**Hand-over note: gantry CNC plasma cutter with two torches**

I visited a structural steel fabricator who builds bridge and tank sections. They cut plate one piece at a time and can't keep up. They want a gantry CNC plasma cutting machine with two torches that cuts the same part from two plates at once. We build each machine to order and expect to sell about 60 a year. It is a middle-priced machine: downtime hurts them more than the last few per cent on price.

**Work**
- Two plates side by side, each up to 12 m by 2.5 m and 40 mm thick.
- Torches lift at least 150 mm clear of the thickest plate.
- 12 m/min in both plan directions; 12 kg on each torch lift.
- Parts true to ±1 mm over 2 m, so that they fit for welding.

**People**
- The operator must see the arcs and reach the controls wherever the cut is. Allow 150 kg for a person with gear on anything that they stand or sit on.
- Emergency stops to ISO 13850, at the operator and at both sides of the machine.

**Site**
- Bay 18.5 m by 10.5 m, 3 m free height under their plate crane. For assembly we get only a 3 t crane.
- Concrete floor, up to 10 mm out of level. The machine may weigh 24 t without plates.
- Hot spatter, metal dust, unheated in winter.
- Fume must be caught at the cut. Their filter has one 250 mm pipe.
- Scrap must come out without dismantling anything.

**Supplies**
- 220 V single phase, 32 A, for everything but the arcs; we may draw 6 kVA.
- Two 300 A plasma sources stand on the floor, with machine torches of 50.8 mm sleeve diameter.

We have our own welding, machining and assembly halls, and the usual suppliers for castings, sheet work, heat treatment, profiles, plastics, coating and electronics.

The designer's answer:

## What 12 m of plate and two arcs demand

Two 2.5 m plates need 5 m of support and 12 m of length. I make the slats 5.6 m long and the table 12.6 m, with 13 m of gantry travel and 6.1 m of shared torch travel. The load cases are:

- **Table:** 40 mm plate weighs 314 kg/m².
- **Gantry:** about 3 t plus a 150 kg rider, braked at 1.5 m/s².
- **Torch lift:** 12 kg of payload, about 20 kg moving.

## Main choices

| Question | Taken | Rejected | Why |
|---|---|---|---|
| Where is the operator? | On a deck on the near end carriage | Fixed desk at the table's end | The desk would be up to 12 m from the arc |
| How is fume caught? | Cross channels under the slats, with a suction car that travels with the gantry | Zoned downdraught | A 0.6 m zone, 5.7 m wide, at 0.5 m/s needs 1.7 m³/s, or 35 m/s in the 250 mm pipe |
| | | Water table | 200 mm of water over the table is 14 t, and it freezes |
| How is the gantry driven? | A servo on each rail | One motor and a cross shaft | A 40 mm shaft, 7 m long, winds up 0.7 mm at the far pinion under 97 Nm |
| What is the beam? | Box 550 deep, 300 high | Single 300 x 300 x 8 tube | As two 90 kg carriages meet at mid-span, the tube sags 0.45 mm and the box 0.2 mm |

## Track and table in liftable pieces

Each track is four welded girders, 4.02 m long, carrying machined crane rail. Racks bridge the rail joints, so the joints can't step under the pinion. The table is six modules. Each girder and each module weighs under 1.5 t.

Slats 5 x 100 span 1.8 m between carriers: 0.46 N/mm × 1800² / 8 / 8,330 mm³ = 22 MPa. The middle stringer is worst: with the table's own weight it takes 14.3 N/mm × 1500² / 8 / 26,800 mm³ = 150 MPa, against 235.

The partitions form channels 300 mm apart. Scrap is raked out at the far side, where 385 mm lies free between the channels' mouths and the girders' flanges.

## Fume that follows the arc

A fixed duct runs beside the table, closed by a rubber belt on a grating. Inside the car, four rollers lift the belt off the duct. The car's 760 mm mouth reaches three or four channels, the outer ones only in part, and a blower on the far carriage pushes air through the one or two under the torches. Three channels, each 0.05 m² clear, at 2 m/s give 0.3 m³/s, which is 6 m/s in the filter pipe.

## Rolling straight on a 7 m gauge

Each end carriage has two 200 mm wheels. Side rollers grip the near rail only, and the far side floats: over 20 K the beam grows 7,000 × 12e-6 × 20 = 1.7 mm.

With the rider at the deck's front edge, the near front wheel carries about 12 kN. Its 40 mm axle sees 6 kN × 132 mm / 6,280 mm³ = 126 MPa. Two 60 x 30 bars, 200 mm apart, carry the deck beyond the carriage. A rider at the deck's side, just behind the guardrail, puts 1,500 N × 400 / 200 = 3,000 N on one of them: 3,000 N × 555 mm / 9,000 mm³ = 185 MPa, before the deck's skirts help. That is too near the 235 of S235 to stand a person on, so before release the bars must be made 40 mm deep: 3,000 N × 555 mm / 16,000 mm³ = 104 MPa, with the deck 10 mm higher and its bolts 10 mm longer.

## Thrust, and pinions without play

| Axis | Needed | Rated thrust |
|---|---|---|
| Along the rails, two 750 W | 3.15 t × 1.5 m/s² = 4.7 kN, plus drag | 2 × 2.4 Nm × 0.9 × 30 / 0.020 m = 6.5 kN |
| Along the beam, 400 W each | 90 kg × 1.5 m/s² = 135 N, plus drag | 1.3 × 0.9 × 30 / 0.020 = 1.76 kN |
| Torch lift, 600 W each | 20 kg = 200 N, plus acceleration | 1.9 × 0.9 × 2π / 0.010 = 1.07 kN |

At 200 mm/s the rack motors turn at 2,870 rpm. The amplifiers limit rack thrust to 1.5 times rated, because the pinion's key then bears with 100 MPa.

Every pinion is sprung into its rack, with 3 mm of float each way for gauge error and growth. On the rails a pair of springs gives 2,270 N, and the teeth part with 4,860 N × tan 20° = 1,770 N at peak.

The torch lifts have ball screws of 10 mm lead and a spring-applied brake, since they would fall without one. A steel band along the beam lets one carriage tow the other; its clamps normally stand open.

## Torches that survive a collision

The torch hangs in a collar held by eight magnets, centred by a spigot and clocked by a pin. A strike tips it off, and two switches see it go.

## Materials and processes at 60 a year

This volume pays for jigs, but not for injection moulds.

| Pieces | Material | Process and what it asks |
|---|---|---|
| Girders, table | S235 | Sawn and laser-cut, welded; plain bars |
| End carriages | S235, 12 mm sides | Laser-cut, bent, welded; axle holes drilled in line afterwards |
| Wheels | 42CrMo4 | Turned, hardened, ground |
| Beam | S355 | Sawn tube and plate with staggered splices, as stock ends at 6 m; stress-relieved |
| Guide pads | S235 | Welded on 20 mm thick, milled to 14.6 in one setting |
| Carriage plates, slides, lifter ends | Aluminium 6061-T6 | Milled |
| Lifter body | Aluminium 6063-T6 | Extruded channel, ends milled square |
| Breakaway collar | 11SMnPb30 | Turned; seat, spigot and bore in one chucking |
| Walls of hoods, cabinet and console | DC01, 2 mm | Laser-cut and bent |
| Motor cap | PA12 | Powder printed, no mould |

Rails, racks, reducers, servos, linear guides, ball screws, energy chains, torches and controls are bought, but for two small interface boards.

## Services to a moving gantry

Floor services run through a long chain that lies on its side in a trough beside the far rail. Its driver floats 15 mm up and down, because the trough follows the floor. Gas hoses cross the beam in a conduit of their own, open through both end caps, so a leak can't fill the beam. Two chains on the beam serve the carriages, and a small one arches over each lift. Arc return goes through slats, carriers and splice bars to work leads, never through the rails.

A stop cuts the supply of the boards that release the lift brakes and start the arcs. Drive torque follows 0.5 s later, after braking: 0.2² / (2 × 1.5) = 13 mm plus reaction.

## Building and servicing it

1. Level and anchor the tracks; set the table and duct to them.
2. Lower on the end carriages, then the beam. Square the gantry on its bolts, then ream and dowel it.
3. Fit carriages, lifts, cabinet and deck, then chains and cables.

Slats lift out. Hatches reach the rail drives, and a lid on each hood reaches the beam drives.

## Check against the brief

| Target | Verdict |
|---|---|
| Two plates 12 x 2.5 m | Met: 12.6 x 5.6 m |
| 40 mm plate | Met: 150 MPa at worst |
| 150 mm clear | Met: 190 mm |
| 12 m/min, 12 kg | Met by rating |
| ±1 mm over 2 m | To be tested |
| Operator at the cut, 150 kg | Place met; 150 kg at the deck's side edge and on the new treads to be tested, with the deeper bars |
| Stops to ISO 13850 | Three fitted; to be tested |
| Bay and headroom | Met: 16.6 x 9.2 m, 2.7 m high; a 1.9 m operator standing reaches 2.8 m |
| 3 t crane | Met: the beam, about 1.5 t, is the heaviest single lift |
| 24 t | Met: about 20 t, estimated |
| Floor 10 mm out | Met: feet give 15 mm each way, track jacks 22 mm |
| Fume caught, 250 mm pipe | Pipe fits; capture to be tested |
| Scrap removal | Met, with a rake that reaches nearly 6 m and comes apart in sections, as the bay leaves little room beside the machine |
| 220 V, 6 kVA | Met: 27 A |
| Middle price | Not costed |

Weak spots I accept or must still settle:

- At the rack end of their float, the rail drives' springs give only 1,745 N, just under the 1,770 N that parts the teeth at peak.
- Each torch reaches 5.5 m of the 6.1 m; the other's parking place is lost to it.
- The slat carriers leave 170 mm of each channel's 280 mm height clear.
- The guardrail is 1,000 mm high on a deck 875 mm up, where ISO 14122-3 asks for 1,100, and the deck's sides are open behind it. The step's tread lies 546 mm above the floor, which is a high first step. Both need correcting before release: the rail must rise to 1,100 mm and run along the inner side, and on the outer side, where it leaves only 325 mm before the console, its post beside the seat must end at seat height, so that a self-closing gate that lifts can span the 505 mm from the front corner to the console, with a knee rail on beneath the console. Three treads below the gate instead of one must make each rise 885 / 4 = 221 mm. None of this is in the model yet, nor are the deeper deck bars with their higher deck and longer bolts: it still has bars 30 mm deep, the 1,000 mm guardrail with open sides and no gate, and the single step.
- The gantry and carriages have no holding brakes.

design.py (build123d, millimetres) builds the pieces and their assembly, and ends with product, the parts list, where each made piece names the folder of its shop programs. Its other words: bodies: what moves as one, the first standing still; joins: how the copies of a body hold; joints: a tree, each at 0 in the pose drawn; loops: pins that close a linkage; couples: gears, screws, belts and cables; cables: drawn only; order: each copy with the way it comes from, and how far; show: about six seconds of the product at work; stands: false if it is held, hung or bolted down; mounted: what a wall, door or bench holds; bends: pressed aside as the other moves; carries: the load of its use; yearly: how many are made in a year; spec: the ratings, loads, sizes and flows of such a product; drives: what moves each axis; tools: tool points with their payload. Part 1 of 6:

FILE: design.py
"""Gantry CNC plasma cutter with two torches, a riding platform and a cross-draught slat table.

The gantry travels along y (axis X), the carriages along x (Y1 near, Y2 far), the torches along z (Z1, Z2).
"""

import math
from dataclasses import dataclass

from build123d import *


RIGHT, LEFT, BACK, FRONT, UP, DOWN = (1, 0, 0), (-1, 0, 0), (0, 1, 0), (0, -1, 0), (0, 0, 1), (0, 0, -1)
ORIGIN = [(0, 0, 0)]
PITCH = {3: 0.5, 4: 0.7, 5: 0.8, 6: 1, 8: 1.25, 10: 1.5, 12: 1.75, 16: 2, 20: 2.5}  # ISO 261, coarse


def pair(half, middle=0):
    return middle - half, middle + half


def row(count, pitch, middle=0):
    return [middle + (k - (count - 1) / 2) * pitch for k in range(count)]


def grid(xs, ys, zs):
    """All points with one of the xs, one of the ys and one of the zs; each may be a single number."""
    xs, ys, zs = ([v] if isinstance(v, (int, float)) else v for v in (xs, ys, zs))
    return [(x, y, z) for x in xs for y in ys for z in zs]


def bolt_circle(d, count, start, centre):
    turns = [math.radians(start + 360 * k / count) for k in range(count)]
    return [(centre[0] + d / 2 * math.cos(a), centre[1] + d / 2 * math.sin(a), centre[2]) for a in turns]


def moved(points, x=0, y=0, z=0):
    return [(p[0] + x, p[1] + y, p[2] + z) for p in points]


# ---------------------------------------------------------------- Sizes

SPAN = 7000
CUT_WIDTH = 6100
HEAD_X = (1235, -1500)
HEAD_GAP = 600  # least distance between the torches
X_RANGE = (-5300, 7700)
Y_RANGES = ((HEAD_GAP - CUT_WIDTH / 2 - HEAD_X[0], CUT_WIDTH / 2 - HEAD_X[0]), (-CUT_WIDTH / 2 - HEAD_X[1], CUT_WIDTH / 2 - HEAD_GAP - HEAD_X[1]))
Z_RANGE = (-44, 210)  # the tip reaches 24 below new slats; the height control stops it on the plate
SKIN = 2  # sheet of the covers, the cabinet and the console
CLINCH_HOLE = {4: 5.4, 6: 8.7}  # for self-clinching nuts

# Racks and pinions: ISO 53, module 2
MODULE, PINION_TEETH, PRESSURE_ANGLE, BACKLASH, REDUCTION = 2, 20, 20, 0.1, 30
TOOTH = math.pi * MODULE
PINION_R = MODULE * PINION_TEETH / 2
X_RACK_TEETH, Y_RACK_TEETH, RACK_FACE = 320, 160, 24

# Track: x points outward from the rail's middle
RAIL_STEP = X_RACK_TEETH * TOOTH
TRACK_START, GIRDERS_A_SIDE = -6625, 4  # front end
GIRDER_L, GIRDER_W, FLANGE_T, WEB_H, WEB_T = 4021, 500, 16, 350, 10
SOLE_L, SOLE_W, SOLE_T = 700, 200, 20
GIRDER_TOP = SOLE_T + 2 * FLANGE_T + WEB_H
SUPPORTS = row(4, RAIL_STEP / 2)
ANCHOR_HOLES, JACK_HOLES = grid(pair(305), -50, SOLE_T), grid(pair(305), 50, SOLE_T)
CLAMP_YS, CLAMP_BOLT_X, CLAMP_T = row(4, RAIL_STEP / 2, 60), 100, 25
CLAMP_HEEL, CLAMP_RELIEF = (150, 180), 2
RAIL_L, RAIL_H, RAIL_FOOT, RAIL_HEAD, RAIL_WEB = 2010, 108, 108, 60, 12  # GB/T 11264, 30 kg/m
RAIL_TOP = GIRDER_TOP + RAIL_H
X_RACK_LINE, X_RACK_Z = 40, 60  # pitch line from the rail's middle; middle above its foot
FISHPLATE_L, FISHPLATE_T, FISHPLATE_Z, FISHPLATE_YS = 340, 12, (32, 72), (*pair(50), *pair(130))
X_RACK_YS = (*pair(540), *pair(950))  # each rack bridges a rail joint, where the fishplate's screws go into it too
RAIL_STOP_W, RAIL_STOP_T, RAIL_STOP_H = 200, 25, 660
X_CAM_H = 96  # 2 below the switch
SPLICE, SPLICE_Z = (20, 200, 80), 160  # joins girders and table modules in line, and carries their current

# Table and fume duct
TABLE_START, MODULES, MODULE_STEP, MODULE_L = -5870, 6, 2100, 2092  # takes 12 m plates, all within the torches' reach
TABLE_W, TABLE_TOP = 5730, 775
CELL, PARTITION_H, PARTITION_T = 300, 280, 4
PARTITION_YS = [-(MODULE_L - PARTITION_T) / 2, *row(6, CELL), (MODULE_L - PARTITION_T) / 2]
TOP_BAR, STRINGER = (60, 40, 3), (50, 100, 4)  # EN 10219 hollow sections: width, height, wall
PAN_T, PANS, PAN_STEP = 3, 5, TABLE_W / 5
PAN_TOP = TABLE_TOP - TOP_BAR[1] - PARTITION_H
STRINGER_XS, LEG_YS = row(3, (TABLE_W - STRINGER[0]) / 2), pair(750)
FOOT_W, FOOT_T, FOOT_Z = 150, 12, 50
LEVELLER_D, LEVELLER_PAD_H, LEVELLER_H = 20, 20, 80  # the feet of table and duct give 15 up or down
LEG_Z = FOOT_Z + FOOT_T
LEG_H = PAN_TOP - PAN_T - STRINGER[1] - LEG_Z
SLAT_L, SLAT_H, SLAT_T, SLAT_YS = 5600, 100, 5, row(14, 150)
CARRIER_XS, CARRIER_T, CARRIER_Z = row(4, 1800), 8, (-150, -15)  # below the table top
PLATE_T = 16
WIDE_PLATE, WIDE_PLATES = (2600, 5600), ((1300, -2930), (-1430, -2650))
NARROW_PLATE, NARROW_PLATES = (1800, 5200), ((1720, 3720), (-1380, 4080))
DUCT_X, DUCT_W, DUCT_H, DUCT_LIP, DUCT_T = 3060, 350, 300, 40, 3
DUCT_LENGTHS, DUCT_STEP = 2 * GIRDERS_A_SIDE, RAIL_L  # as long as the track, with its bearers between the sole plates
DUCT_L = DUCT_STEP - 1  # leaves a root gap for the butt weld
DUCT_BEARER, DUCT_FOOT_XS = (100, 50, 4), pair(130)
GRATING_T, GRATING_WINDOW, GRATING_YS = 8, (240, 60), row(25, 80)
SLEEPER, SLEEPER_L = (100, 100, 4), 170
DUCT_Z = FOOT_Z + DUCT_BEARER[1]
DUCT_TOP, DUCT_MIDDLE = DUCT_Z + DUCT_H, TRACK_START + DUCT_LENGTHS * DUCT_STEP / 2
DUCT_END_YS = pair(((DUCT_LENGTHS - 1) * DUCT_STEP + DUCT_L + DUCT_T) / 2, DUCT_MIDDLE)
BELT_W, BELT_T = 330, 3
BELT_BAR_W, BELT_BAR_T, BELT_CLAMP_T, BELT_SCREW_XS = 40, 12, 8, row(3, 120)
BELT_BAR_YS = pair(DUCT_END_YS[1] - DUCT_MIDDLE + (DUCT_T + BELT_BAR_W) / 2, DUCT_MIDDLE)

# Beam: origin at its middle
BEAM_Z, BEAM_L, BEAM_D, BEAM_PLATE_T = 1495, 7340, 550, 10
BEAM_TUBE = (100, 280, 6)
BEAM_H = BEAM_TUBE[1] + 2 * BEAM_PLATE_T
BEAM_FACE, TUBE_Y = -BEAM_D / 2, (BEAM_D - BEAM_TUBE[0]) / 2
END_TUBE_L, END_PLATE_L = 770, 1200  # stock ends at 6 m, so tubes and plates have staggered splices
BEAM_RIB_XS, BEAM_RIB_T = row(10, 750), 8
CONDUIT_D, CONDUIT_WALL, CONDUIT_PLAY = 80, 3, 2  # each lies on the bottom of its holes
GAS_WAY_Z, GAS_REACH = 65, 3700  # the gas hoses' conduit runs through both caps, so that a leak cannot fill the beam
CABLE_WAY_Z, CABLE_REACH, CABLE_WAY_D = -45, 3400, 100  # the cables' conduit ends where they drop into the end carriages
BEAM_BOLTS, BEAM_DOWELS = grid(pair(80), pair(130), 0), grid(0, pair(130), 0)  # about the rail's middle
STRIP_W, STRIP_H = 50, 30
GUIDE_LS, GUIDE_PITCH, GUIDE_ZS = (3960, 2880), 60, pair(105)  # two butted lengths to a line; the upper joint lies right of the middle, the lower one left
PAD_L, PAD_W, PAD_T, PAD_STOCK = sum(GUIDE_LS) / 2, 40, 14.6, 20
Y_RACK_XS, Y_RACK_SCREWS, Y_RACK_LINE, Y_RACK_HOLE = row(7, Y_RACK_TEETH * TOOTH), row(3, 375), 22, 9
Y_RACK_BACK = BEAM_FACE + STRIP_W
FACE_PLATE_W, FACE_PLATE_H, FACE_PLATE_T, FACE_PLATE_X = 240, 250, 12, 3545
FACE_SCREWS = grid(pair(40), 0, pair(55))
Y_STOP_X, Y_STOP_Z, Y_STOP_L = CUT_WIDTH / 2 + 155, 65, 70  # a carriage that its limit switch brakes stops short of the buffer
BAND_W, BAND_T, PULLEY_D, PULLEY_Y, PULLEY_OUT = 50, 0.2, 80, -262, 75
BEAM_END = BEAM_L / 2 + BEAM_PLATE_T
FORK_GAP, FORK_T, FORK_L, FORK_Y = 110, 6, 130, (-290, -170)
FORK_SCREWS = grid(0, (-255, -192), pair(18))
STOP_BOX_Y, STOP_BOX_SCREWS = 225, grid(0, pair(48), 0)

# End carriage: origin on the rail's top, x outward
END_L, END_W, END_H, SIDE_T, ROOF_T, ROOF_R = 2000, 300, 330, 12, 10, 15
END_ROOM = END_W - 2 * SIDE_T
PEDESTAL_FOOT, SEAT_T = 1100, 20
PEDESTAL_TOP = BEAM_Z - BEAM_H / 2 - SEAT_T - RAIL_TOP
WHEEL_D, WHEEL_W, WHEEL_YS = 200, 64, pair(750)
SPACER_PIPE, SPACER_L = (48.3, 5), 114  # EN 10220
SHIM_D, SHIM_T = 50, 0.9  # picked for each wheel, to take up the weldment's tolerance and its paint
CIRCLIP_GROOVE = (83.5, 2.65)  # DIN 472
AXLE_D, WHEEL_BORE, WHEEL_BEARING_W = 40, 80, 23  # bearing 62208
AXLE_HOLE = 40.5  # drilled in line through both sides after welding
WHEEL_SEAT = 79.97  # N7, as the outer rings turn
KEEPER_T, KEEPER_SCREWS, AXLE_SCREWS = 6, grid(0, pair(45), 0), grid(0, pair(10), 0)
ROLLER_D, ROLLER_YS, ROLLER_BAR_W, ROLLER_BAR_T, ROLLER_BAR_Z = 52, pair(915), 80, 20, 4
ROLLER_XS = pair((RAIL_HEAD + ROLLER_D) / 2 - 0.02)  # set to bear lightly
STIFFENER_YS, STIFFENER_T, X_SENSOR_X = pair(570), 8, -105
BED_X, BED_L, BED_T, BED_TOP = (-65, 135), 280, 12, 22  # hangs under two ledges, clear of both sides
LEDGE_W, LEDGE_T, LEDGE_YS, BED_SCREW_XS = 40, 20, pair(120), (-50, 50, 115)
HAND_HOLE, HAND_HOLES, HAND_SCREWS = (110, 150), grid(0, pair(905), 105), grid(0, pair(66), pair(60))  # to the side rollers' nuts and the limit switches
HOSE_BAR, HOSE_BAR_Y, HOSE_BAR_Z = (470, 10, 80), 15, 1020
HATCH_W, HATCH_H, HATCH_Z, HATCH_T = 400, 320, 240, 3
HATCH_SCREWS = grid(0, pair(HATCH_W / 2 + 20), pair(HATCH_H / 2 - 20, HATCH_Z))
SCRAPER_T, SCRAPER_SCREWS, X_BUFFER_Z = 3, grid(pair(25), 0, 35), 110
FUME_SCREWS = grid(-END_W / 2, (-650, -400), (40, 140))
SERVICE_ARM, SERVICE_ARM_L, SERVICE_ARM_Y, SERVICE_ARM_TOP = (200, 60, 6), 500, 700, 190
ARM_UNITS, ARM_UNIT_HOLES = grid((530, 300), SERVICE_ARM_Y, SERVICE_ARM_TOP), grid(pair(78), 0, 0)
ARM_UNIT_SCREWS = [p for unit in ARM_UNITS for p in moved(ARM_UNIT_HOLES, *unit)]
CAR_OUTLINE = [(-255, -100), (-150, -20), (-150, 190), (-330, 190), (-440, 40), (-440, -100)]
CAR_Y, CAR_L, CAR_T, MOUTH_L, MOUTH_X, MOUTH_TOP = -575, 844, 3, 760, -625, 180
FOLD_L, FOLD_H, BELT_ROLLER_D, BELT_ROLLER_L = 600, 255, 50, 344  # four rollers lift the belt off the duct inside the car
BELT_LIFT = 5  # running clearance of the lower rollers over the belt on the duct
CHEEK_XS, MOUTH_CHEEK_T, CAR_CHEEK_T = pair(BELT_ROLLER_L / 2, DUCT_X - SPAN / 2), 5, 10
BELT_ROLLERS = moved(grid(0, pair((FOLD_L - BELT_ROLLER_D) / 2), FOLD_H - BELT_ROLLER_D / 2)
                     + grid(0, pair((FOLD_L + BELT_ROLLER_D) / 2 + BELT_T), BELT_LIFT + BELT_T + BELT_ROLLER_D / 2), z=DUCT_TOP - RAIL_TOP)

# Sprung rack drive, the same on X and Y: origin on the pinion's axis at the mounting face, rack toward -x
DRIVE_PLATE_W, DRIVE_L, DRIVE_PLATE_Z = 100, 180, (2, 32)
DRIVE_BAR_X, DRIVE_BAR_W, DRIVE_BAR_H = 65, 20, 35
DRIVE_SHAFT_D, DRIVE_SHAFT_YS, DRIVE_SHAFT_Z, BUSH_D = 16, pair(70), 17, 20
SET_SCREW_XS = pair(25)
NOTCH_W, NOTCH_DEPTH = 6, 1.5  # the set screws stand in these and carry the springs' pull
DRIVE_FLOAT = 3  # the springs press the pinion into the rack; mesh screw and back stop both stand this far off, for gauge error and the beam's growth
DRIVE_SCREWS = grid(pair(DRIVE_BAR_X), pair(35), 0)
SPRING_BORE, SPRING_COILS, SPRING_FITTED = 18, 6, 52
X_SPRING, Y_SPRING = (5, 65), (4, 67)  # wire and free length: a pair gives 2270 and 1220 N, and the teeth part with 1770 and 960 N at peak thrust
SPRING_END, SPRING_CAP_T = -DRIVE_BAR_X - DRIVE_BAR_W / 2 - SPRING_FITTED, 4
DRIVE_SHAFT_X = (SPRING_END + SPRING_CAP_T, 73)
NOSE_D, NOSE_WAY, REDUCER_H, REDUCER_FLANGE_T = 70, 80, 118, 12
REDUCER_SCREWS = bolt_circle(100, 4, 45, (0, 0, 0))
PINION_Z, PINION_FACE, PINION_L, PINION_BORE = -81, 22, 50, 20
KEY, KEY_L = 6, 45  # DIN 6885 A; it bears with 100 MPa at the X drive's peak of 97 Nm
END_WASHER_D, END_WASHER_T = 28, 4  # on X; the Y pinions run 3 above the beam's top
MOTOR_FLANGE_T, ENCODER_L = 8, 25


@dataclass(frozen=True)
class Servo:
    flange: int
    pilot: int
    circle: int
    shaft: int
    shaft_length: int
    length: int
    brake: bool = False

    def screws(self, z):
        return bolt_circle(self.circle, 4, 45, (0, 0, z))

    def sockets(self, out=0):
        """The mouths of the power, the encoder and the brake socket."""
        return grid(0, self.flange / 2 + 12 + out, [self.length - back for back in (40, 15, 65)[:2 + self.brake]])


X_SERVO, Y_SERVO, Z_SERVO = Servo(80, 70, 90, 19, 35, 115), Servo(60, 50, 70, 14, 30, 85), Servo(60, 50, 70, 14, 30, 160, brake=True)

# Carriage: origin on its plate's front face, at the beam's middle height
Y_GUIDE_H, CARRIAGE_W, CARRIAGE_T, CARRIAGE_Z = 36, 180, 20, (-145, 222)
HEAD_Y = BEAM_FACE - PAD_T - Y_GUIDE_H - CARRIAGE_T
Y_BLOCKS, Y_BLOCK_HOLES = grid(pair(46), 0, GUIDE_ZS), grid(pair(17.5), 0, pair(17.5))
Y_BLOCK_SCREWS = [p for x, _, z in Y_BLOCKS for p in moved(Y_BLOCK_HOLES, x=x, z=z)]
SINK = 7  # depth of the counterbores for M6
SHELF_X, SHELF_Y, SHELF_T = (-90, 280), (3, 325), 12
SHELF_TOP, SHELF_MIDDLE = CARRIAGE_Z[1] + SHELF_T, sum(SHELF_X) / 2
SHELF_SCREWS = [grid(row(4, 46), y, SHELF_TOP) for y in (12, 48)]  # into the carriage plate and into its bracket
BRACKET_T, BRACKET_H, BRACKET_SCREWS = 40, 80, grid(pair(46), 0, (158, 204))
HEAD_BUFFER_AT, HEAD_SPACER_L = (CARRIAGE_T + BRACKET_T / 2, 185), 120  # the carriages meet on these buffers 480 apart, 62 before the gap switch would touch
Y_DRIVE = Pos(170, Y_RACK_BACK + Y_RACK_LINE + PINION_R - HEAD_Y, SHELF_TOP) * Rot(0, 0, 90)
Y_SENSOR = (0, BEAM_FACE + STRIP_W / 2 - HEAD_Y, 192)
LIFTER_SCREWS = grid(pair(28), 0, pair(50))
JAW_X, JAW_T, JAW_H, JAW_BACK_T, KNOB_X = (55, 150), 25, 90, 8, 122
JAW_SCREWS, JAW_BACK_SCREWS = grid(72, 0, pair(30)), grid(KNOB_X, CARRIAGE_T, pair(36))
HOOD_TOPS, LID_T = (502, 662), 3
HOOD_SCREW_YS = (60, 270)
WALL_T, WALL_W, WALL_REACH = 4, 360, 590
WALL_SCREWS = grid(row(3, 150, SHELF_MIDDLE), 290, SHELF_TOP + WALL_T)
WALL_WAY_Z, WALL_WAY = 370, (130, 150)
MOTOR_WAY_AT, SIDE_WAY_AT, HOOD_WAY, LEAD_WAY_AT, LEAD_WAY, LID_WAY = (0, 335), (120, 290), (50, 90), (70, 285), (24, 30), (80, 40)
TOWER = (255, 565)
SERVICE_LID_T, SERVICE_LID_SCREWS, LID_UNIT_SCREWS, GAS_OUTLET = 6, grid((73, 268), (18, 128), 0), grid((100, 240), (165, 255), 0), (130, 230)
LEAD_OUTLET = (175, 245)  # where the torch lead leaves the torch console
OHMIC_AT, OHMIC = (20, 200, SHELF_TOP), (50, 70, 40)
PILOT_LAMP = (SHELF_X[1] + SKIN, 270, 375)
GAP_SENSOR = (SHELF_X[0], 60, 400)  # looks at the other carriage
JUNCTION = (-55, 200, SHELF_TOP)
JUNCTION_SCREWS, JUNCTION_PORTS = grid(0, pair(50), 0), grid(pair(10), row(5, 16), 28)

# Lifter: origin at the foot of its body's back face
LIFTER_Z, LIFTER_W, LIFTER_D, LIFTER_L, LIFTER_BACK, LIFTER_SIDE = 1000, 100, 120, 610, 12, 10
LIFTER_FOOT_T, LIFTER_HEAD_T = 15, 30
LIFTER_END_SCREWS, SPATTER_SCREWS = grid(pair(45), (-25, -100), 0), grid(pair(45), -LIFTER_D, row(3, 245, LIFTER_L / 2))
Z_GUIDE_H, Z_GUIDE_L, Z_GUIDE_SCREWS = 30, 600, row(10, GUIDE_PITCH)  # size 20 profile rail
SLIDE_W, SLIDE_D, SLIDE_Z = 75, 70, (80, 244)
SLIDE_FRONT = -LIFTER_BACK - Z_GUIDE_H - SLIDE_D
Z_BLOCK_ZS, Z_BLOCK_HOLES = pair(45, sum(SLIDE_Z) / 2), grid(pair(26.5), 0, pair(20))
SLIDE_SCREWS = [p for z in Z_BLOCK_ZS for p in moved(Z_BLOCK_HOLES, y=SLIDE_FRONT, z=z)]
SPINDLE_Y, LEAD = -72, 10  # ball screw 16 x 10
NUT_SCREWS = bolt_circle(38, 4, 45, (0, 0, 0))
STOOL_D, STOOL_H, STOOL_Z, THRUST_Z = 80, 70, LIFTER_L + LIFTER_HEAD_T, LIFTER_L + 10
STOOL_SCREWS = bolt_circle(64, 4, 0, (0, 0, 0))
FOOT_BEARING, THRUST_BEARING = (10, 30, 9), (12, 28, 8)  # 6200 and 7001: bore, outside, width
FOOT_SEAT = FOOT_BEARING[1] - 0.02  # N7
FOOT_JOURNAL, FOOT_FLOAT = FOOT_BEARING[0] - 0.01, 1.5  # g6, greased: it slides in its bearing, and its shoulder stands clear
THRUST_SHIM, THRUST_NIP = (20, 27.9, 0.5), 0.04  # DIN 988; picked for each pair of bearings to give this nip
COVER_Z, COVER_FRONT, COVER_BACK = (615, 880), -125, -16
COVER_SCREW_YS, COVER_SCREW_Z = (-45, -85), 627
CAP_SCREWS = bolt_circle(104, 4, 45, (0, 0, 0))
NECK_W, NECK_T, NECK_Z, NECK_SCREW_ZS = 20, 16, (90, 210), (110, 160)
TORCH_PLATE_W, TORCH_PLATE_T, TORCH_PLATE_Z = 80, 12, (25, 230)
TORCH_PLATE_FRONT = SLIDE_FRONT - NECK_T - TORCH_PLATE_T
ARM_W, ARM_T, ARM_Y, ARM_BORE = 100, 15, (-292, -126), 66
ARM_SCREWS = grid(row(3, 28), TORCH_PLATE_FRONT + TORCH_PLATE_T / 2, TORCH_PLATE_Z[0])
TORCH_Y, TORCH_D, TORCH_L, STANDOFF = -230, 50.8, 450, 4  # machine torch with a 2 inch sleeve
GAS_PORT_XS = (13, -16)  # plasma gas and shield gas
TIP_Z = TABLE_TOP + PLATE_T + STANDOFF - LIFTER_Z
MAGNETS, MAGNET_D, MAGNET_T = bolt_circle(83, 8, 22.5, (0, TORCH_Y, TORCH_PLATE_Z[0])), 12, 5
MAGNET_POCKET, MAGNET_SINK = MAGNET_T + 0.3, 0.05  # room for the glue, which sets while the magnets cling to a flat plate through discs of foil
CRASH_SENSOR_YS, CRASH_GAP = pair(46, TORCH_Y), 1  # whichever way the collar tips, it leaves one of the two
CRASH_SENSOR_L, CRASH_SPOT_D = 30, 20  # short, to leave the tipping torch room; each is flush with a spot face
LOCATING_PIN_D, LOCATING_PIN_X, LOCATING_PIN_PRESS = 6, 42, 0.02  # r6 in a hole reamed H7
COLLAR_D, COLLAR_H, COLLAR_SCREW_ZS = 75, 115, (35, 95)
MAST_T, MAST_W, MAST_SCREWS = 4, 110, grid(pair(32), TORCH_PLATE_FRONT, 200)
Z_SENSOR_Y, Z_SENSOR_ZS = -85, [end + travel + past for end, travel, past in zip(SLIDE_Z, Z_RANGE, pair(3))]  # each sees the slide's end arrive 3 beyond the range
Z_BUFFERS, Z_SPACER_L = grid(pair(25), -101, 0), 120  # the slide meets them 16 beyond the range, and stops from full speed in 10


@dataclass(frozen=True)
class ChainSize:
    """An energy chain; turn is the number of pins in its half turn, lift how far its driver floats each way along them."""
    name: str
    pitch: int
    height: int
    width: int
    pin: int
    turn: int
    lift: int = 0

    @property
    def rise(self):
        return self.pitch / math.tan(math.pi / 2 / self.turn)

    def screws(self, way, z, inset=0):
        return grid(way * 0.65 * self.pitch, pair(self.width / 2 - 22 - inset), z)


X_CHAIN = ChainSize("X", 160, 90, 200, 36, 6, lift=15)  # lies on its side in a trough, which follows the floor
Y_CHAIN, Z_CHAIN = ChainSize("Y", 80, 60, 180, 22, 7), ChainSize("Z", 80, 50, 110, 20, 8)
CHEEK, CHEEK_PLAY, DRIVER_DROP = 6, 0.3, 2
LINK_PLAY = (-0.5, 8)  # degrees beyond straight and beyond the half turn's bend
X_TOW_Y, TOW_PLATE_X, TOW_PLATE_T = -800, -(SPAN + END_W) / 2 - SERVICE_ARM_L, 10
TOW_SHOULDER_D, TOW_SHOULDER_L, TOW_THREAD_L = 8, 8, 11  # ISO 7379
TROUGH_YS, TROUGH_L, TROUGH_W, TROUGH_H, TROUGH_T = row(6, 2310, 200), 2308, 760, 200, 3
X_CHAIN_PIN = (TOW_PLATE_X + DRIVER_DROP + X_CHAIN.height / 2 - X_CHAIN.rise, 640, SLEEPER[1] + TROUGH_T + X_CHAIN.width / 2)
TROUGH_X = X_CHAIN_PIN[0] + X_CHAIN.rise / 2
SUPPLY_BOX, SUPPLY_Z, WORK_LEAD_YS, EARTH_YS, EARTH_Z = (-4950, 1800, 0), 340, (1760, 1800), (1725, 1700), 60
DIVIDER, DIVIDER_AT = (90, 130, 60), grid(pair(60), 120, 250)  # on the supply box's back
SLEEVE_D, SLEEVE_L = 130, 400
SLEEVE_LINE = (Vector(BEAM_END + 110, 100, 1390), Vector(SPAN / 2 + ARM_UNITS[0][0], SERVICE_ARM_Y - 40, 1160))  # the gas hoses' fall from the beam to their console
LANE_Y, Y_ANCHOR_XS, Y_TOW_XS = 100, (940, 505), (265, -75)
TRAY_SIDE, TRAY_XS = (2400, 5, 15), (-1600, 2200)
WALL_TOP = BEAM_H / 2 + Y_CHAIN.rise - DRIVER_DROP
Z_CHAIN_Y, Z_TOW_Z, Z_ANCHOR_UP = -250, 435, 75
MAST_FRONT = Z_CHAIN_Y + Z_CHAIN.height / 2 + DRIVER_DROP
POST_Y = Z_CHAIN_Y + Z_CHAIN.rise + Z_CHAIN.height / 2
POST_SCREWS = grid(pair(35), POST_Y + 40, 0)

# Platform: origin on the deck, at the middle of its front edge
DECK_Y, DECK_W, DECK_L, DECK_T, SKIRT = -1770, 720, 1200, 5, 135
BEARER_W, BEARER_H, BEARER_XS = 60, 30, pair(100)
DECK_Z = RAIL_TOP + END_H + BEARER_H + DECK_T
DECK_BOLT_YS = (840, 1170)
STEP_Y, STEP_X, STEP_DROP, STEP_T = (370, 650), (280, 480), 335, 6
TUBE_D, TUBE_WALL, TUBE_R = 40, 3, 60
GUARD_X, GUARD_YS, GUARD_MID, GUARD_TOP, GUARD_END, GUARD_POST_XS = 320, (40, 220), 510, 980, -355, (-238, 193)
GUARD_FOOT_W, GUARD_FOOT_L, GUARD_FOOT_T, GUARD_BOLT_YS = 60, 240, 8, pair(35)
GUARD_Y = sum(GUARD_YS) / 2
RAIL_END = GUARD_X + TUBE_D / 2 + 5
COPE = 8  # a notched tube ends this far from the axis that it meets
SEAT_X = sum(GUARD_POST_XS) / 2
SEAT_BAR_XS, SEAT_BAR_T, SEAT_SCREW_YS = pair(130, SEAT_X), 10, (90, 290)
COLUMN, COLUMN_X, COLUMN_L = (100, 100, 8), 120, 1590
COLUMN_WAY_D, COLUMN_OUTLET_Z = 40, 150

# Console: origin under the middle of its back wall
CONSOLE_AT, CONSOLE_W = (3645, -740, 1700), 690
CONSOLE_OUTLINE = [(0, 790), (-120, 790), (-205, 315), (-465, 105), (-465, 0), (-295, 0), (0, 310)]
COLUMN_SHIFT = SPAN / 2 + COLUMN_X - CONSOLE_AT[0]
CONSOLE_BAR_W, CONSOLE_BAR_T, CONSOLE_BAR_ZS, CONSOLE_BOLT_XS = 50, 10, (440, 730), pair(25)
CONSOLE_BOLTS, CONSOLE_WAY_Z = grid(CONSOLE_BOLT_XS, 0, CONSOLE_BAR_ZS), 510
MONITOR_V, MONITOR_W, MONITOR_H, BEZEL_T = 280, 650, 385, 6
MONITOR_SCREWS = grid(pair(MONITOR_W / 2 - 9), pair(MONITOR_H / 2 - 30), 0)
BUTTON_V, BUTTON_US, STOP_U, BUTTON_HOLE = 45, row(4, 60, -170), 265, 22.5  # IEC 60947-5-1 panel holes
STOP_DISC = (60, 1)
KEYBOARD_AT, KEYBOARD_W, KEYBOARD_H = (-130, 170), 380, 160
KEYBOARD_SCREWS = grid(pair(KEYBOARD_W / 2 - 9), pair(KEYBOARD_H / 2 - 30), 0)
POCKET_AT, POCKET_W, POCKET_H, POCKET_D = (200, 170), 210, 230, 60
COMPUTER_AT, COMPUTER = (170, -SKIN, 590), (240, 170, 55)

# Cabinet: origin at its lower left front corner
CABINET_AT, CABINET_L, CABINET_D, CABINET_H = (1300, 280, BEAM_Z + BEAM_H / 2), 2000, 400, 615
CABINET_OUTLINE = [(CABINET_L, 0), (CABINET_L, CABINET_H), (385, CABINET_H), (0, 255), (0, 0)]
OUTRIGGER, OUTRIGGER_L, OUTRIGGER_XS, CABINET_BOLT_YS = (80, 80, 6), 400, (500, 1600), (230, 350)
PANEL_X, PANEL_Z, PANEL_Y, PANEL_T = (450, 1950), (60, 560), 30, 4
DOOR_XS, DOOR_W, DOOR_H = pair(390, 1190), 760, 540
DOOR_LAP, GASKET_T = 20, 3  # foam of 4, squeezed by a quarter
DOOR_SCREWS = grid(row(4, 240), 0, pair((DOOR_H - DOOR_LAP) / 2)) + grid(pair((DOOR_W - DOOR_LAP) / 2), 0, 0)
TAB, TAB_T = 8, 2  # a unit's screws lie this far beyond its case, in tabs
AMPLIFIER, FILTER, POWER_SUPPLY = (60, 170, 150), (70, 150, 60), (60, 190, 110)
AMPLIFIER_XS, FILTER_X, POWER_SUPPLY_X, UNIT_Z = row(6, 110, 1560), 560, 700, 420
BOARD_W, BOARD_H, BOARD_T, BOARD_LIFT, BOARD_XS = 120, 80, 1.6, 10, (870, 1040)
BOARD_HOLES = grid(pair(54), pair(34), 0)
BOARD_SOCKETS = [(45, 20, BOARD_T), (20, -30, BOARD_T), (-25, -30, BOARD_T), (-45, 20, BOARD_T)]  # supply, control, plasma source, brake
HAT_RAIL_Z, HAT_RAIL_L, HAT_RAIL_SCREWS = 190, 680, pair(325)  # EN 60715, 35 x 7.5
HAT_UNITS = {"Breaker": (520, 36, 75), "Contactor": (600, 45, 90), "Branch breakers": (730, 144, 75), "Safety relay": (870, 45, 110),
             "IO station": (1020, 130, 75), "Terminal strip": (DOOR_XS[1], 620, 45)}  # x, width, depth
FAN_AT, FAN_D, FAN_SCREWS = (200, 400), 115, grid(pair(52.5), pair(52.5), 0)
OUTLET_AT = (250, CABINET_D, 250)
CABINET_INLET, CABINET_WAY = (1850, 280), (295, 81)  # cable ways: x and y in the floor, y and z in the left wall
INLET_SIZE, WAY_SIZE, ENTRY_LAP, ENTRY_T = (160, 160), (160, 60), 18, 10
# The cables through each entry plate, by their diameters
FLOOR_CABLES = {"beam earth": 6, "near stop": 6, "console supply": 6, "console bus": 6, "console stop": 6, "far stop": 6,
                "X far switch 1": 4, "X far switch 2": 4, "X far power": 10, "X far encoder": 7, "blower": 8, "source 1": 10,
                "X near switch 1": 4, "X near switch 2": 4, "X near power": 10, "X near encoder": 7, "source 2": 10, "mains": 14}
HEAD_CABLES = {"Y power": 9, "Y encoder": 7, "Z power": 9, "Z encoder": 7, "signals": 9, "earth": 6, "brake": 5}
FLOOR_GLANDS = dict(zip(FLOOR_CABLES, [(x, y + step, 0) for x, step in zip(row(3, 50), row(3, 8)) for y in row(6, 24)]))
WALL_GLANDS = [dict(zip(HEAD_CABLES, grid(row(len(HEAD_CABLES), 22), level, 0))) for level in pair(11)]
TIE_XS, TIE_HEIGHTS, TIE_W = (90, 1725), (64, 102), 180


# ---------------------------------------------------------------- Features

STANDING = (Align.CENTER, Align.CENTER, Align.MIN)


def block(x, y, z, mode=Mode.ADD):
    """A box between two x, two y and two z."""
    with Locations((min(x), min(y), min(z))):
        Box(abs(x[1] - x[0]), abs(y[1] - y[0]), abs(z[1] - z[0]), align=Align.MIN, mode=mode)


def seats(points, way):
    """Places at the points, with z along way."""
    return [Plane(p, z_dir=way).location for p in points]


def bosses(points, way, d, length, mode=Mode.ADD):
    with Locations(*seats(points, way)):
        Cylinder(d / 2, length, align=STANDING, mode=mode)


def holes(points, way, d, depth):
    bosses(points, way, d, depth, Mode.SUBTRACT)


def blind_threads(points, way, d, depth):
    holes(points, way, d, depth)
    holes(points, way, round(d - PITCH[d] + 0.01, 1), depth + math.ceil(3 * PITCH[d]))


def counterbores(points, way, d, depth, sink=SINK):
    """For socket cap screws of size d."""
    holes(points, way, {5: 5.5, 6: 6.6, 8: 9}[d], depth)
    holes(points, way, {5: 9.5, 6: 11, 8: 15}[d], sink)


def window(plane, centre, width, height, depth, radius=8):
    """A rounded opening that reaches depth to each side of the plane."""
    with BuildSketch(plane) as opening:
        with Locations(centre):
            RectangleRounded(width, height, radius)
    extrude(opening.sketch, depth, both=True, mode=Mode.SUBTRACT)


def hexagon(plane, across, height, mode=Mode.ADD):
    with BuildSketch(plane) as flats:
        RegularPolygon(across / 2, 6, major_radius=False)
    extrude(flats.sketch, height, mode=mode)


def outline(plane, points):
    turning = sum(a[0] * b[1] - b[0] * a[1] for a, b in zip(points, [*points[1:], points[0]]))
    with BuildSketch(plane) as shape:
        Polygon(*(points if turning > 0 else points[::-1]), align=None)
    return shape.sketch


def both_sides(half):
    return [*half, *[(-x, y) for x, y in reversed(half)]]


def turned(profile, mode=Mode.ADD):
    """A profile of (radius, z) revolved about z."""
    revolve(outline(Plane.XZ, profile), Axis.Z, mode=mode)


def folded(plane, points, thickness, radius=None):
    """The section of a sheet that lies left of the line through the points, bent at each corner."""
    radius, line = radius or thickness, [Vector(p) for p in points]
    normals = [(b - a).normalized().rotate(Axis.Z, 90) for a, b in zip(line, line[1:])]
    other = [p + (n + m) * (thickness / (1 + n.dot(m))) for p, n, m in zip(line, [normals[0], *normals], [*normals, normals[-1]])]
    with BuildSketch(plane) as section:
        Polygon(*line, *other[::-1], align=None)
        for p, q, n, m in zip(line[1:], other[1:], normals, normals[1:]):
            inner, outer = (q, p) if n.cross(m).Z > 0 else (p, q)
            fillet(section.vertices().sort_by_distance(inner)[0], radius)
            fillet(section.vertices().sort_by_distance(outer)[0], radius + thickness)
    return section.sketch


def plate(x, y, z):
    """A plain plate or flat bar that stands on z = 0."""
    with BuildPart() as flat:
        Box(x, y, z, align=STANDING)
    return flat.part


def hollow_section(plane, size, length):
    """A length of rectangular tube, centred on the plane."""
    width, height, wall = size
    with BuildPart() as tube:
        with BuildSketch(plane):
            RectangleRounded(width, height, 2 * wall)
            RectangleRounded(width - 2 * wall, height - 2 * wall, wall, mode=Mode.SUBTRACT)
        extrude(amount=length / 2, both=True)
    return tube.part


def ring(bore, outside, height):
    with BuildPart() as sleeve:
        bosses(ORIGIN, UP, outside, height)
        if bore:
            holes(ORIGIN, UP, bore, height)
    return sleeve.part


def within(frame, points):
    return [tuple((frame * Pos(p)).position) for p in points]


# ---------------------------------------------------------------- Standard parts

ACROSS = {3: 5.5, 4: 7, 5: 8.5, 6: 10, 8: 13, 10: 16, 12: 18, 16: 24, 20: 30}  # cap heads and hexagons
SOCKET = {3: 2.5, 4: 3, 5: 4, 6: 5, 8: 6, 10: 8, 12: 10, 16: 14}


def make_screw(size):
    standard, thread = size.split(" M")
    d, length = map(int, thread.split("x"))
    with BuildPart() as screw:
        bosses(ORIGIN, DOWN, d, length)
        if standard == "ISO4762":
            bosses(ORIGIN, UP, ACROSS[d], d)
            hexagon(Plane.XY.offset(d), SOCKET[d], -0.55 * d, Mode.SUBTRACT)
        elif standard == "ISO7380":
            rim, top = {4: 3.8, 5: 4.75, 6: 5.25, 10: 8.75}[d], 0.55 * d
            turned([(0, 0), (rim, 0), (0.9 * rim, 0.4 * top), (0.45 * rim, top), (0, top)])
            hexagon(Plane.XY.offset(top), {4: 2.5, 5: 3, 6: 4, 10: 6}[d], -0.6 * top, Mode.SUBTRACT)
        elif standard == "ISO4017":
            hexagon(Plane.XY, ACROSS[d], {8: 5.3, 10: 6.4, 12: 7.5, 16: 10}[d])
        else:
            hexagon(Plane.XY, d / 2, -d / 2, Mode.SUBTRACT)
    return screw.part


def make_nut(d, height, insert=0):
    with BuildPart() as nut:
        hexagon(Plane.XY, ACROSS[d], height)
        if insert:
            bosses([(0, 0, height)], UP, 1.35 * d, insert)
        holes(ORIGIN, UP, d, height + insert)
    return nut.part


def make_clinch_nut(d):
    outside, height = {4: (7.9, 2), 6: (11, 4)}[d]
    with BuildPart() as nut:
        turned([(d / 2, -0.9), (CLINCH_HOLE[d] / 2, -0.9), (CLINCH_HOLE[d] / 2, 0), (outside / 2, 0), (outside / 2, height), (d / 2, height)])
    return nut.part


def make_stud(d):
    """A weld-on boss with a stud, and a nut for the cable's lug."""
    with BuildPart() as stud:
        bosses(ORIGIN, UP, 2.5 * d, 10)
        bosses(ORIGIN, UP, d, 3 * d)
        hexagon(Plane.XY.offset(14), ACROSS[d], 0.8 * d)
    return stud.part


def make_grommet(size, sheet, grip=6):
    """Grips the edge of a cable way, whose size is a diameter or a width and a height"""
    with BuildPart() as grommet:
        for z, thickness, lip in ((-2, 2, grip), (0, sheet, 0), (sheet, 2, grip)):
            with BuildSketch(Plane.XY.offset(z)):
                for grow, mode in ((lip, Mode.ADD), (-2, Mode.SUBTRACT)):
                    if isinstance(size, tuple):
                        RectangleRounded(size[0] + 2 * grow, size[1] + 2 * grow, 8 + grow, mode=mode)
                    else:
                        Circle(size / 2 + grow, mode=mode)
            extrude(amount=thickness)
    return grommet.part


def make_dowel():
    with BuildPart() as dowel:
        bosses(ORIGIN, UP, 12, 28)
        chamfer(dowel.edges().filter_by(GeomType.CIRCLE), 1)
    return dowel.part


def make_inner_ring(bore, outside, width):
    return ring(bore, bore + 0.32 * (outside - bore), width)


def make_outer_ring(bore, outside, width):
    return ring(bore + 0.32 * (outside - bore) + 0.1, outside, width)


def make_buffer(d, height, stud):
    with BuildPart() as buffer:
        bosses(ORIGIN, UP, d, height)
        chamfer(buffer.edges().sort_by(Axis.Z)[-1], d / 8)
        bosses(ORIGIN, DOWN, stud, 10)
    return buffer.part


def make_standoff(d, length, stud):
    """Hexagon spacer, male below and female above."""
    with BuildPart() as standoff:
        hexagon(Plane.XY, ACROSS[d], length)
        bosses(ORIGIN, DOWN, d, stud)
        holes([(0, 0, length)], DOWN, d, stud + 1)
    return standoff.part


def make_levelling_foot():
    with BuildPart() as foot:
        turned([(0, 0), (40, 0), (40, 6), (20, 12), (0, 12)])
        hexagon(Plane.XY, 24, LEVELLER_PAD_H)
        bosses(ORIGIN, UP, LEVELLER_D, LEVELLER_H)
    return foot.part


def make_locating_pin():
    """Its bullet nose stands above z = 0."""
    r = (LOCATING_PIN_D + LOCATING_PIN_PRESS) / 2
    with BuildPart() as pin:
        turned([(0, -10), (r - 0.5, -10), (r, -9.5), (r, 1), (r / 2, 4), (0, 4)])
    return pin.part


def make_proximity_switch():
    """M12 x 1 barrel with its sensing face at the origin, and a plug behind."""
    with BuildPart() as switch:
        bosses(ORIGIN, UP, 12, 46)
        hexagon(Plane.XY.offset(46), 14, 6)
        bosses([(0, 0, 52)], UP, 10, 8)
    return switch.part


# ---------------------------------------------------------------- Track

def make_sole_plate():
    with BuildPart() as sole:
        Box(SOLE_L, SOLE_W, SOLE_T, align=STANDING)
        holes(ANCHOR_HOLES, DOWN, 18, SOLE_T)
        holes(JACK_HOLES, DOWN, 16, SOLE_T)
    return sole.part


def make_floor_anchor():
    """Stud, washer and nut."""
    with BuildPart() as anchor:
        bosses([(0, 0, -SOLE_T)], UP, 16, SOLE_T + 60)
        bosses(ORIGIN, UP, 40, 5)
        hexagon(Plane.XY.offset(5), 24, 15)
    return anchor.part


def make_bottom_flange():
    return plate(GIRDER_W, GIRDER_L, FLANGE_T)


def make_girder_web():
    return plate(WEB_T, GIRDER_L, WEB_H)


def make_top_flange():
    with BuildPart() as flange:
        Box(GIRDER_W, GIRDER_L, FLANGE_T, align=STANDING)
        holes(grid(pair(CLAMP_BOLT_X), CLAMP_YS, 0), UP, 16, FLANGE_T)
    return flange.part


def make_girder_rib():
    """Its inner corners are clipped to clear the web's welds."""
    with BuildPart() as rib:
        block((WEB_T / 2, GIRDER_W / 2), pair(WEB_T / 2), (0, WEB_H))
        chamfer(rib.edges().filter_by(Axis.Y).group_by(Axis.X)[0], 20)
    return rib.part


def make_rail_stop():
    return plate(RAIL_STOP_W, RAIL_STOP_T, RAIL_STOP_H)


def make_x_limit_dog():
    return plate(20, 100, X_CAM_H)


def make_rail():
    foot, web, head = RAIL_FOOT / 2, RAIL_WEB / 2, RAIL_HEAD / 2
    section = [(foot, 0), (foot, 9), (40, 9), (12, 19), (web, 27), (web, 74), (head, 80), (head, RAIL_H - 4), (head - 4, RAIL_H)]
    with BuildPart() as rail:
        extrude(outline(Plane.XZ, both_sides(section)), RAIL_L / 2, both=True)
        holes(grid(-web, [y - math.copysign(RAIL_STEP / 2, y) for y in FISHPLATE_YS + X_RACK_YS], X_RACK_Z), RIGHT, 9, RAIL_WEB)
    return rail.part


def make_fishplate():
    """Clamps the webs of two rails against the rack that bridges their joint"""
    with BuildPart() as fishplate:
        block((-FISHPLATE_T, 0), pair(FISHPLATE_L / 2), FISHPLATE_Z)
        holes(grid(0, FISHPLATE_YS, X_RACK_Z), LEFT, 9, FISHPLATE_T)
    return fishplate.part


def rack_outline(teeth, back):
    """Teeth toward +x with the pitch line on x = 0; each end lies just short of the middle of a gap, and is set to the next with a counter-rack."""
    lean, root, end = math.tan(math.radians(PRESSURE_ANGLE)), -1.25 * MODULE, teeth * TOOTH / 2 - 0.3
    flank = [(root, -TOOTH / 4 + root * lean), (MODULE, -TOOTH / 4 + MODULE * lean)]
    tooth = flank + [(x, -y) for x, y in reversed(flank)]
    edge = [(x, y + middle) for middle in row(teeth, TOOTH) for x, y in tooth]
    return outline(Plane.XY, [(-back, -end), (root, -end), *edge, (root, end), (-back, end)])


X_RACK_THREADS = grid(RAIL_WEB / 2 - X_RACK_LINE, FISHPLATE_YS + X_RACK_YS, RACK_FACE / 2)


def make_x_rack():
    with BuildPart() as rack:
        extrude(rack_outline(X_RACK_TEETH, X_RACK_LINE - RAIL_WEB / 2), RACK_FACE)
        holes(X_RACK_THREADS, RIGHT, 8, 22)
    return rack.part


def make_rail_clamp():
    """Stands on its heel and its nose only, which nips the rail's foot with 20 kN at 120 Nm; the screw at its heel sets the rail sideways."""
    (heel, end), foot = CLAMP_HEEL, RAIL_FOOT / 2
    with BuildPart() as clamp:
        sole = [(42, 9), (foot, 9), (foot, CLAMP_RELIEF), (heel, CLAMP_RELIEF), (heel, 0), (end, 0)]
        extrude(outline(Plane.XZ, [*sole, (end, 45), (heel, 45), (heel, CLAMP_T), (50, CLAMP_T), (42, 18)]), 35, both=True)
        bosses([(end, 0, 26)], RIGHT, 16, 8)
        hexagon(Plane((end + 8, 0, 26), z_dir=RIGHT), 24, 10)
        holes([(CLAMP_BOLT_X, 0, 0)], UP, 18, CLAMP_T)
    return clamp.part


# ---------------------------------------------------------------- Table, fume duct and chain trough

def make_table_foot():
    with BuildPart() as foot:
        Box(FOOT_W, FOOT_W, FOOT_T, align=STANDING)
        holes(ORIGIN, UP, LEVELLER_D, FOOT_T)
    return foot.part


def make_table_leg():
    return hollow_section(Plane.XY, STRINGER, LEG_H)


def make_stringer():
    return hollow_section(Plane.XZ, STRINGER, MODULE_L)


def make_floor_pan():
    return plate(PAN_STEP - 1, MODULE_L, PAN_T)


def make_partition():
    return plate(TABLE_W, PARTITION_T, PARTITION_H)


def make_top_bar():
    return hollow_section(Plane.XZ, TOP_BAR, MODULE_L)


def make_slat_carrier():
    """Slotted from above for the slats and from below for the partitions."""
    with BuildPart() as carrier:
        with BuildSketch(Plane.YZ):
            with Locations((0, sum(CARRIER_Z) / 2)):
                Rectangle(MODULE_L - 2 * PARTITION_T, CARRIER_Z[1] - CARRIER_Z[0])
            with Locations(*[(y, 0) for y in SLAT_YS]):
                Rectangle(SLAT_T + 1, 2 * SLAT_H, mode=Mode.SUBTRACT)
            with Locations(*[(y, -TOP_BAR[1] - PARTITION_H / 2) for y in PARTITION_YS[1:-1]]):
                Rectangle(PARTITION_T + 2, PARTITION_H, mode=Mode.SUBTRACT)
        extrude(amount=CARRIER_T / 2, both=True)
    return carrier.part


def make_slat():
    return plate(SLAT_L, SLAT_T, SLAT_H)


def make_splice_bar():
    return plate(*SPLICE)


def make_sleeper():
    return hollow_section(Plane.YZ, SLEEPER, SLEEPER_L)


def make_duct_bearer():
    with BuildPart() as bearer:
        with Locations((0, 0, DUCT_BEARER[1] / 2)):
            add(hollow_section(Plane.YZ, DUCT_BEARER, DUCT_W))
        holes(grid(DUCT_FOOT_XS, 0, 0), UP, LEVELLER_D + 2, DUCT_BEARER[2])
    return bearer.part


def make_duct_half():
    with BuildPart() as duct:
        section = [(0, 0), (DUCT_W / 2, 0), (DUCT_W / 2, DUCT_H), (DUCT_W / 2 - DUCT_LIP, DUCT_H)]
        extrude(folded(Plane.XZ, section, DUCT_T), DUCT_L / 2, both=True)
    return duct.part


def make_duct_grating():
    """Lies flush between the duct's lips, and carries the belt against the suction or under a foot"""
    with BuildPart() as grating:
        with BuildSketch():
            Rectangle(DUCT_W - 2 * DUCT_LIP, DUCT_L)
            with Locations(*grid(0, GRATING_YS, 0)):
                RectangleRounded(*GRATING_WINDOW, 8, mode=Mode.SUBTRACT)
        extrude(amount=GRATING_T)
    return grating.part


def make_duct_end():
    return plate(DUCT_W, DUCT_T, DUCT_H)


def make_duct_outlet():
    with BuildPart() as outlet:
        Box(DUCT_W, DUCT_T, DUCT_H, align=STANDING)
        holes([(0, -DUCT_T / 2, DUCT_H / 2)], BACK, 250, DUCT_T)  # for EN 1506 pipe to the filter
    return outlet.part


def make_duct_cover():
    """Shuts the duct's slot but for a fold in the suction car."""
    (start, end), rise = BELT_BAR_YS, -FOLD_L / 2
    fold = both_sides([(rise - 110, 0), (rise - 45, BELT_LIFT), (rise, BELT_LIFT), (rise, FOLD_H)])
    with BuildPart() as belt:
        section = [(start - BELT_BAR_W / 2, 0), *[(CAR_Y + y, z) for y, z in fold], (end + BELT_BAR_W / 2, 0)]
        extrude(folded(Plane.YZ, section, BELT_T, BELT_ROLLER_D / 2), BELT_W / 2, both=True)
        holes(grid(BELT_SCREW_XS, BELT_BAR_YS, 0), UP, 9, BELT_T)
    return belt.part


def belt_strip(thickness, hole):
    with BuildPart() as strip:
        Box(BELT_W, BELT_BAR_W, thickness, align=STANDING)
        holes(grid(BELT_SCREW_XS, 0, 0), UP, hole, thickness)
    return strip.part


def make_belt_bar():
    return belt_strip(BELT_BAR_T, 8)


def make_belt_clamp():
    return belt_strip(BELT_CLAMP_T, 9)


def make_trough():
    with BuildPart() as trough:
        section = [(-TROUGH_W / 2, TROUGH_H), (-TROUGH_W / 2, 0), (TROUGH_W / 2, 0), (TROUGH_W / 2, TROUGH_H)]
        extrude(folded(Plane.XZ, section, TROUGH_T), TROUGH_L / 2, both=True)
    return trough.part


def make_anchor_plate():
    """Stands in the trough and takes the long chain's fixed end"""
    with BuildPart() as anchor:
        block((-TOW_PLATE_T, 0), (X_CHAIN.pitch - 120, X_CHAIN.pitch), pair(X_CHAIN.width / 2))
        holes([(0, x, y) for x, y, _ in X_CHAIN.screws(1, 0)], LEFT, 6, TOW_PLATE_T)
    return anchor.part


# ---------------------------------------------------------------- End carriages

def carriage_side():
    with BuildPart() as side:
        with BuildSketch(Plane.YZ) as shape:
            Polygon(*both_sides([(END_L / 2, 0), (END_L / 2, END_H), (PEDESTAL_FOOT / 2, END_H), (BEAM_D / 2, PEDESTAL_TOP)]), align=None)
            fillet([v for v in shape.vertices() if abs(v.X) > PEDESTAL_FOOT / 2 + 1 and v.Y > 1], ROOF_R + ROOF_T)
        extrude(amount=SIDE_T)
        holes(grid(0, WHEEL_YS, WHEEL_D / 2), RIGHT, AXLE_HOLE, SIDE_T)
    return side.part


def make_outer_side():
    with BuildPart() as side:
        add(carriage_side())
        window(Plane.YZ, (0, HATCH_Z), HATCH_W, HATCH_H, SIDE_T, 30)
        holes(HATCH_SCREWS, RIGHT, 6, SIDE_T)
        for middle in HAND_HOLES:
            window(Plane.YZ, middle[1:], *HAND_HOLE, SIDE_T, 20)
            holes(moved(HAND_SCREWS, *middle), RIGHT, 6, SIDE_T)
        holes([(0, 0, BED_TOP + DRIVE_SHAFT_Z)], RIGHT, 9, SIDE_T)  # lets a key reach the drive's back stop
        for y in WHEEL_YS:
            holes(moved(KEEPER_SCREWS, y=y, z=WHEEL_D / 2), RIGHT, 8, SIDE_T)
    return side.part

def make_inner_side():
    with BuildPart() as side:
        add(carriage_side())
        holes(moved(FUME_SCREWS, x=END_W / 2), RIGHT, 8, SIDE_T)
    return side.part


def make_carriage_roof(under_deck=False):
    """End wall, top of the base and slope of the pedestal in one strip."""
    slope = math.atan2(PEDESTAL_TOP - END_H, (PEDESTAL_FOOT - BEAM_D) / 2)
    top = (-BEAM_D / 2 - 0.5 / math.tan(slope), PEDESTAL_TOP - 0.5)
    with BuildPart() as roof:
        section = [top, (-PEDESTAL_FOOT / 2, END_H), (-END_L / 2, END_H), (-END_L / 2, 12)]
        extrude(folded(Plane.YZ, section, ROOF_T, ROOF_R), END_ROOM / 2, both=True)
        holes(moved(SCRAPER_SCREWS, y=-END_L / 2), BACK, 6, ROOF_T)
        holes([(0, -END_L / 2, X_BUFFER_Z)], BACK, 10, ROOF_T)
        if under_deck:
            holes(moved(grid(BEARER_XS, DECK_BOLT_YS, END_H), y=DECK_Y), DOWN, 10, ROOF_T)
    return roof.part


def make_deck_roof():
    return make_carriage_roof(under_deck=True)


def make_wheel_stiffener():
    with BuildPart() as stiffener:
        block(pair(END_ROOM / 2), pair(STIFFENER_T / 2), (ROLLER_BAR_Z, END_H - ROOF_T))
        holes(grid(pair(X_SENSOR_X), -STIFFENER_T / 2, 240), BACK, 36, STIFFENER_T)  # cable ways
    return stiffener.part


def make_beam_seat():
    """The gantry is squared on its bolts; the dowel holes are then drilled and reamed through beam and seat together."""
    with BuildPart() as seat:
        Box(END_W, BEAM_D, SEAT_T, align=STANDING)
        holes(BEAM_BOLTS, UP, 16, SEAT_T)
        holes(BEAM_DOWELS, UP, 12, SEAT_T)
        holes(ORIGIN, UP, 50, SEAT_T)  # cable way
    return seat.part


def make_roller_bar():
    with BuildPart() as bar:
        Box(END_ROOM, ROLLER_BAR_W, ROLLER_BAR_T, align=STANDING)
        holes([(ROLLER_XS[0], 0, 0)], UP, 20, ROLLER_BAR_T)
        holes([(ROLLER_XS[1] + 1, 0, 0)], UP, 24, ROLLER_BAR_T)  # takes the eccentric collar
        holes([(X_SENSOR_X, 0, 0)], UP, 12, ROLLER_BAR_T)
    return bar.part


def make_roller_stud(eccentric=False):
    """Cam follower 52 x 24; the shoulder is at z = 0 and the roller hangs below."""
    with BuildPart() as stud:
        turned([(0, -25.6), (16, -25.6), (16, -24.9), (14, -24.9), (14, -0.7), (16, -0.7), (16, 0), (10, 0), (10, 40.5), (0, 40.5)])
        hexagon(Plane.XY.offset(-25.6), 10, 6, Mode.SUBTRACT)
        if eccentric:
            bosses([(1, 0, 0)], UP, 24, 18)
    return stud.part


def make_side_roller():
    return ring(28.1, ROLLER_D, 24)


def make_service_arm():
    """Carries the gas console on the near side and tows the long chain on the far side."""
    with BuildPart() as arm:
        with Locations(((END_W + SERVICE_ARM_L) / 2, SERVICE_ARM_Y, SERVICE_ARM_TOP - SERVICE_ARM[1] / 2)):
            add(hollow_section(Plane.YZ, SERVICE_ARM, SERVICE_ARM_L))
        holes(ARM_UNIT_SCREWS, DOWN, 6, SERVICE_ARM[2])
    return arm.part


def make_tow_plate():
    with BuildPart() as tow:
        block((-TOW_PLATE_T, 0), pair(SERVICE_ARM[0] / 2 + 8, -SERVICE_ARM_Y), (SLEEPER[1] + 12 + X_CHAIN.lift, RAIL_TOP + SERVICE_ARM_TOP + 8))
        fillet(tow.edges().filter_by(Axis.X), 8)
        holes([(0, X_TOW_Y + x, X_CHAIN_PIN[2] + y) for x, y, _ in X_CHAIN.screws(1, 0, X_CHAIN.lift)], LEFT, 6, TOW_PLATE_T)
    return tow.part


def make_hose_bar():
    """The lines that rise from the long chain to the beam are strapped to it"""
    length, thickness, height = HOSE_BAR
    with BuildPart() as bar:
        block((-length, 0), (0, thickness), pair(height / 2))
        for x, _, z in grid(row(7, 26, 100 - length), 0, pair(18)):
            window(Plane.XZ, (x, z), 12, 16, thickness, 3)
    return bar.part


def make_wheel():
    rim, bore, side, seat = WHEEL_D / 2, WHEEL_SEAT / 2, WHEEL_W / 2, WHEEL_BEARING_W
    with BuildPart() as wheel:
        turned([(bore - 5, -side), (rim - 2, -side), (rim, 2 - side), (rim, side - 2), (rim - 2, side), (bore + 1, side), (bore, side - 1), (bore, -seat), (bore - 5, -seat)])
        holes([(0, 0, seat)], UP, *CIRCLIP_GROOVE)
    return wheel.part


def make_circlip():
    with BuildPart() as clip:
        add(ring(72, 83.4, 2.5))
        block((0, 50), pair(7), (0, 2.5), Mode.SUBTRACT)
    return clip.part


def make_axle():
    r, end = AXLE_D / 2, END_W / 2
    with BuildPart() as axle:
        turned([(0, -end), (r - 2, -end), (r, 4 - end), (r, end), (0, end)])
        blind_threads(moved(AXLE_SCREWS, z=end), DOWN, 8, 16)
    return axle.part


def make_axle_spacer():
    return ring(AXLE_D + 0.2, SPACER_PIPE[0], SPACER_L)


def make_keeper_plate():
    with BuildPart() as keeper:
        with BuildSketch(Plane.YZ):
            SlotOverall(130, 56)
        extrude(amount=KEEPER_T)
        holes(KEEPER_SCREWS + AXLE_SCREWS, RIGHT, 9, KEEPER_T)
    return keeper.part


def make_hatch():
    with BuildPart() as hatch:
        with BuildSketch(Plane.YZ):
            with Locations((0, HATCH_Z)):
                RectangleRounded(HATCH_W + 70, HATCH_H + 40, 20)
                with GridLocations(0, 24, 1, 5):
                    SlotOverall(200, 8, mode=Mode.SUBTRACT)
        extrude(amount=HATCH_T)
        holes(HATCH_SCREWS, RIGHT, 6.6, HATCH_T)
    return hatch.part


def make_hand_cover():
    with BuildPart() as cover:
        with BuildSketch(Plane.YZ):
            RectangleRounded(HAND_HOLE[0] + 45, HAND_HOLE[1] + 30, 12)
        extrude(amount=HATCH_T)
        holes(HAND_SCREWS, RIGHT, 6.6, HATCH_T)
    return cover.part


def make_scraper():
    with BuildPart() as scraper:
        block(pair(45), (-SCRAPER_T, 0), (0.5, 55))
        fillet(scraper.edges().filter_by(Axis.Y).group_by(Axis.Z)[-1], 6)
        holes(SCRAPER_SCREWS, FRONT, 7, SCRAPER_T)
    return scraper.part


X_DRIVE = Pos(X_RACK_LINE + PINION_R, 0, BED_TOP)


def make_drive_bed():
    with BuildPart() as bed:
        block(BED_X, pair(BED_L / 2), (BED_TOP - BED_T, BED_TOP))
        fillet(bed.edges().filter_by(Axis.Z), 8)
        holes(within(X_DRIVE, ORIGIN), DOWN, NOSE_WAY, BED_T)
        holes(within(X_DRIVE, DRIVE_SCREWS), DOWN, 8, BED_T)
        holes(grid(BED_SCREW_XS, LEDGE_YS, BED_TOP), DOWN, 11, BED_T)
    return bed.part


def make_bed_ledge():
    with BuildPart() as ledge:
        Box(END_ROOM, LEDGE_W, LEDGE_T, align=STANDING)
        holes(grid(BED_SCREW_XS, 0, 0), UP, 10, LEDGE_T)
    return ledge.part
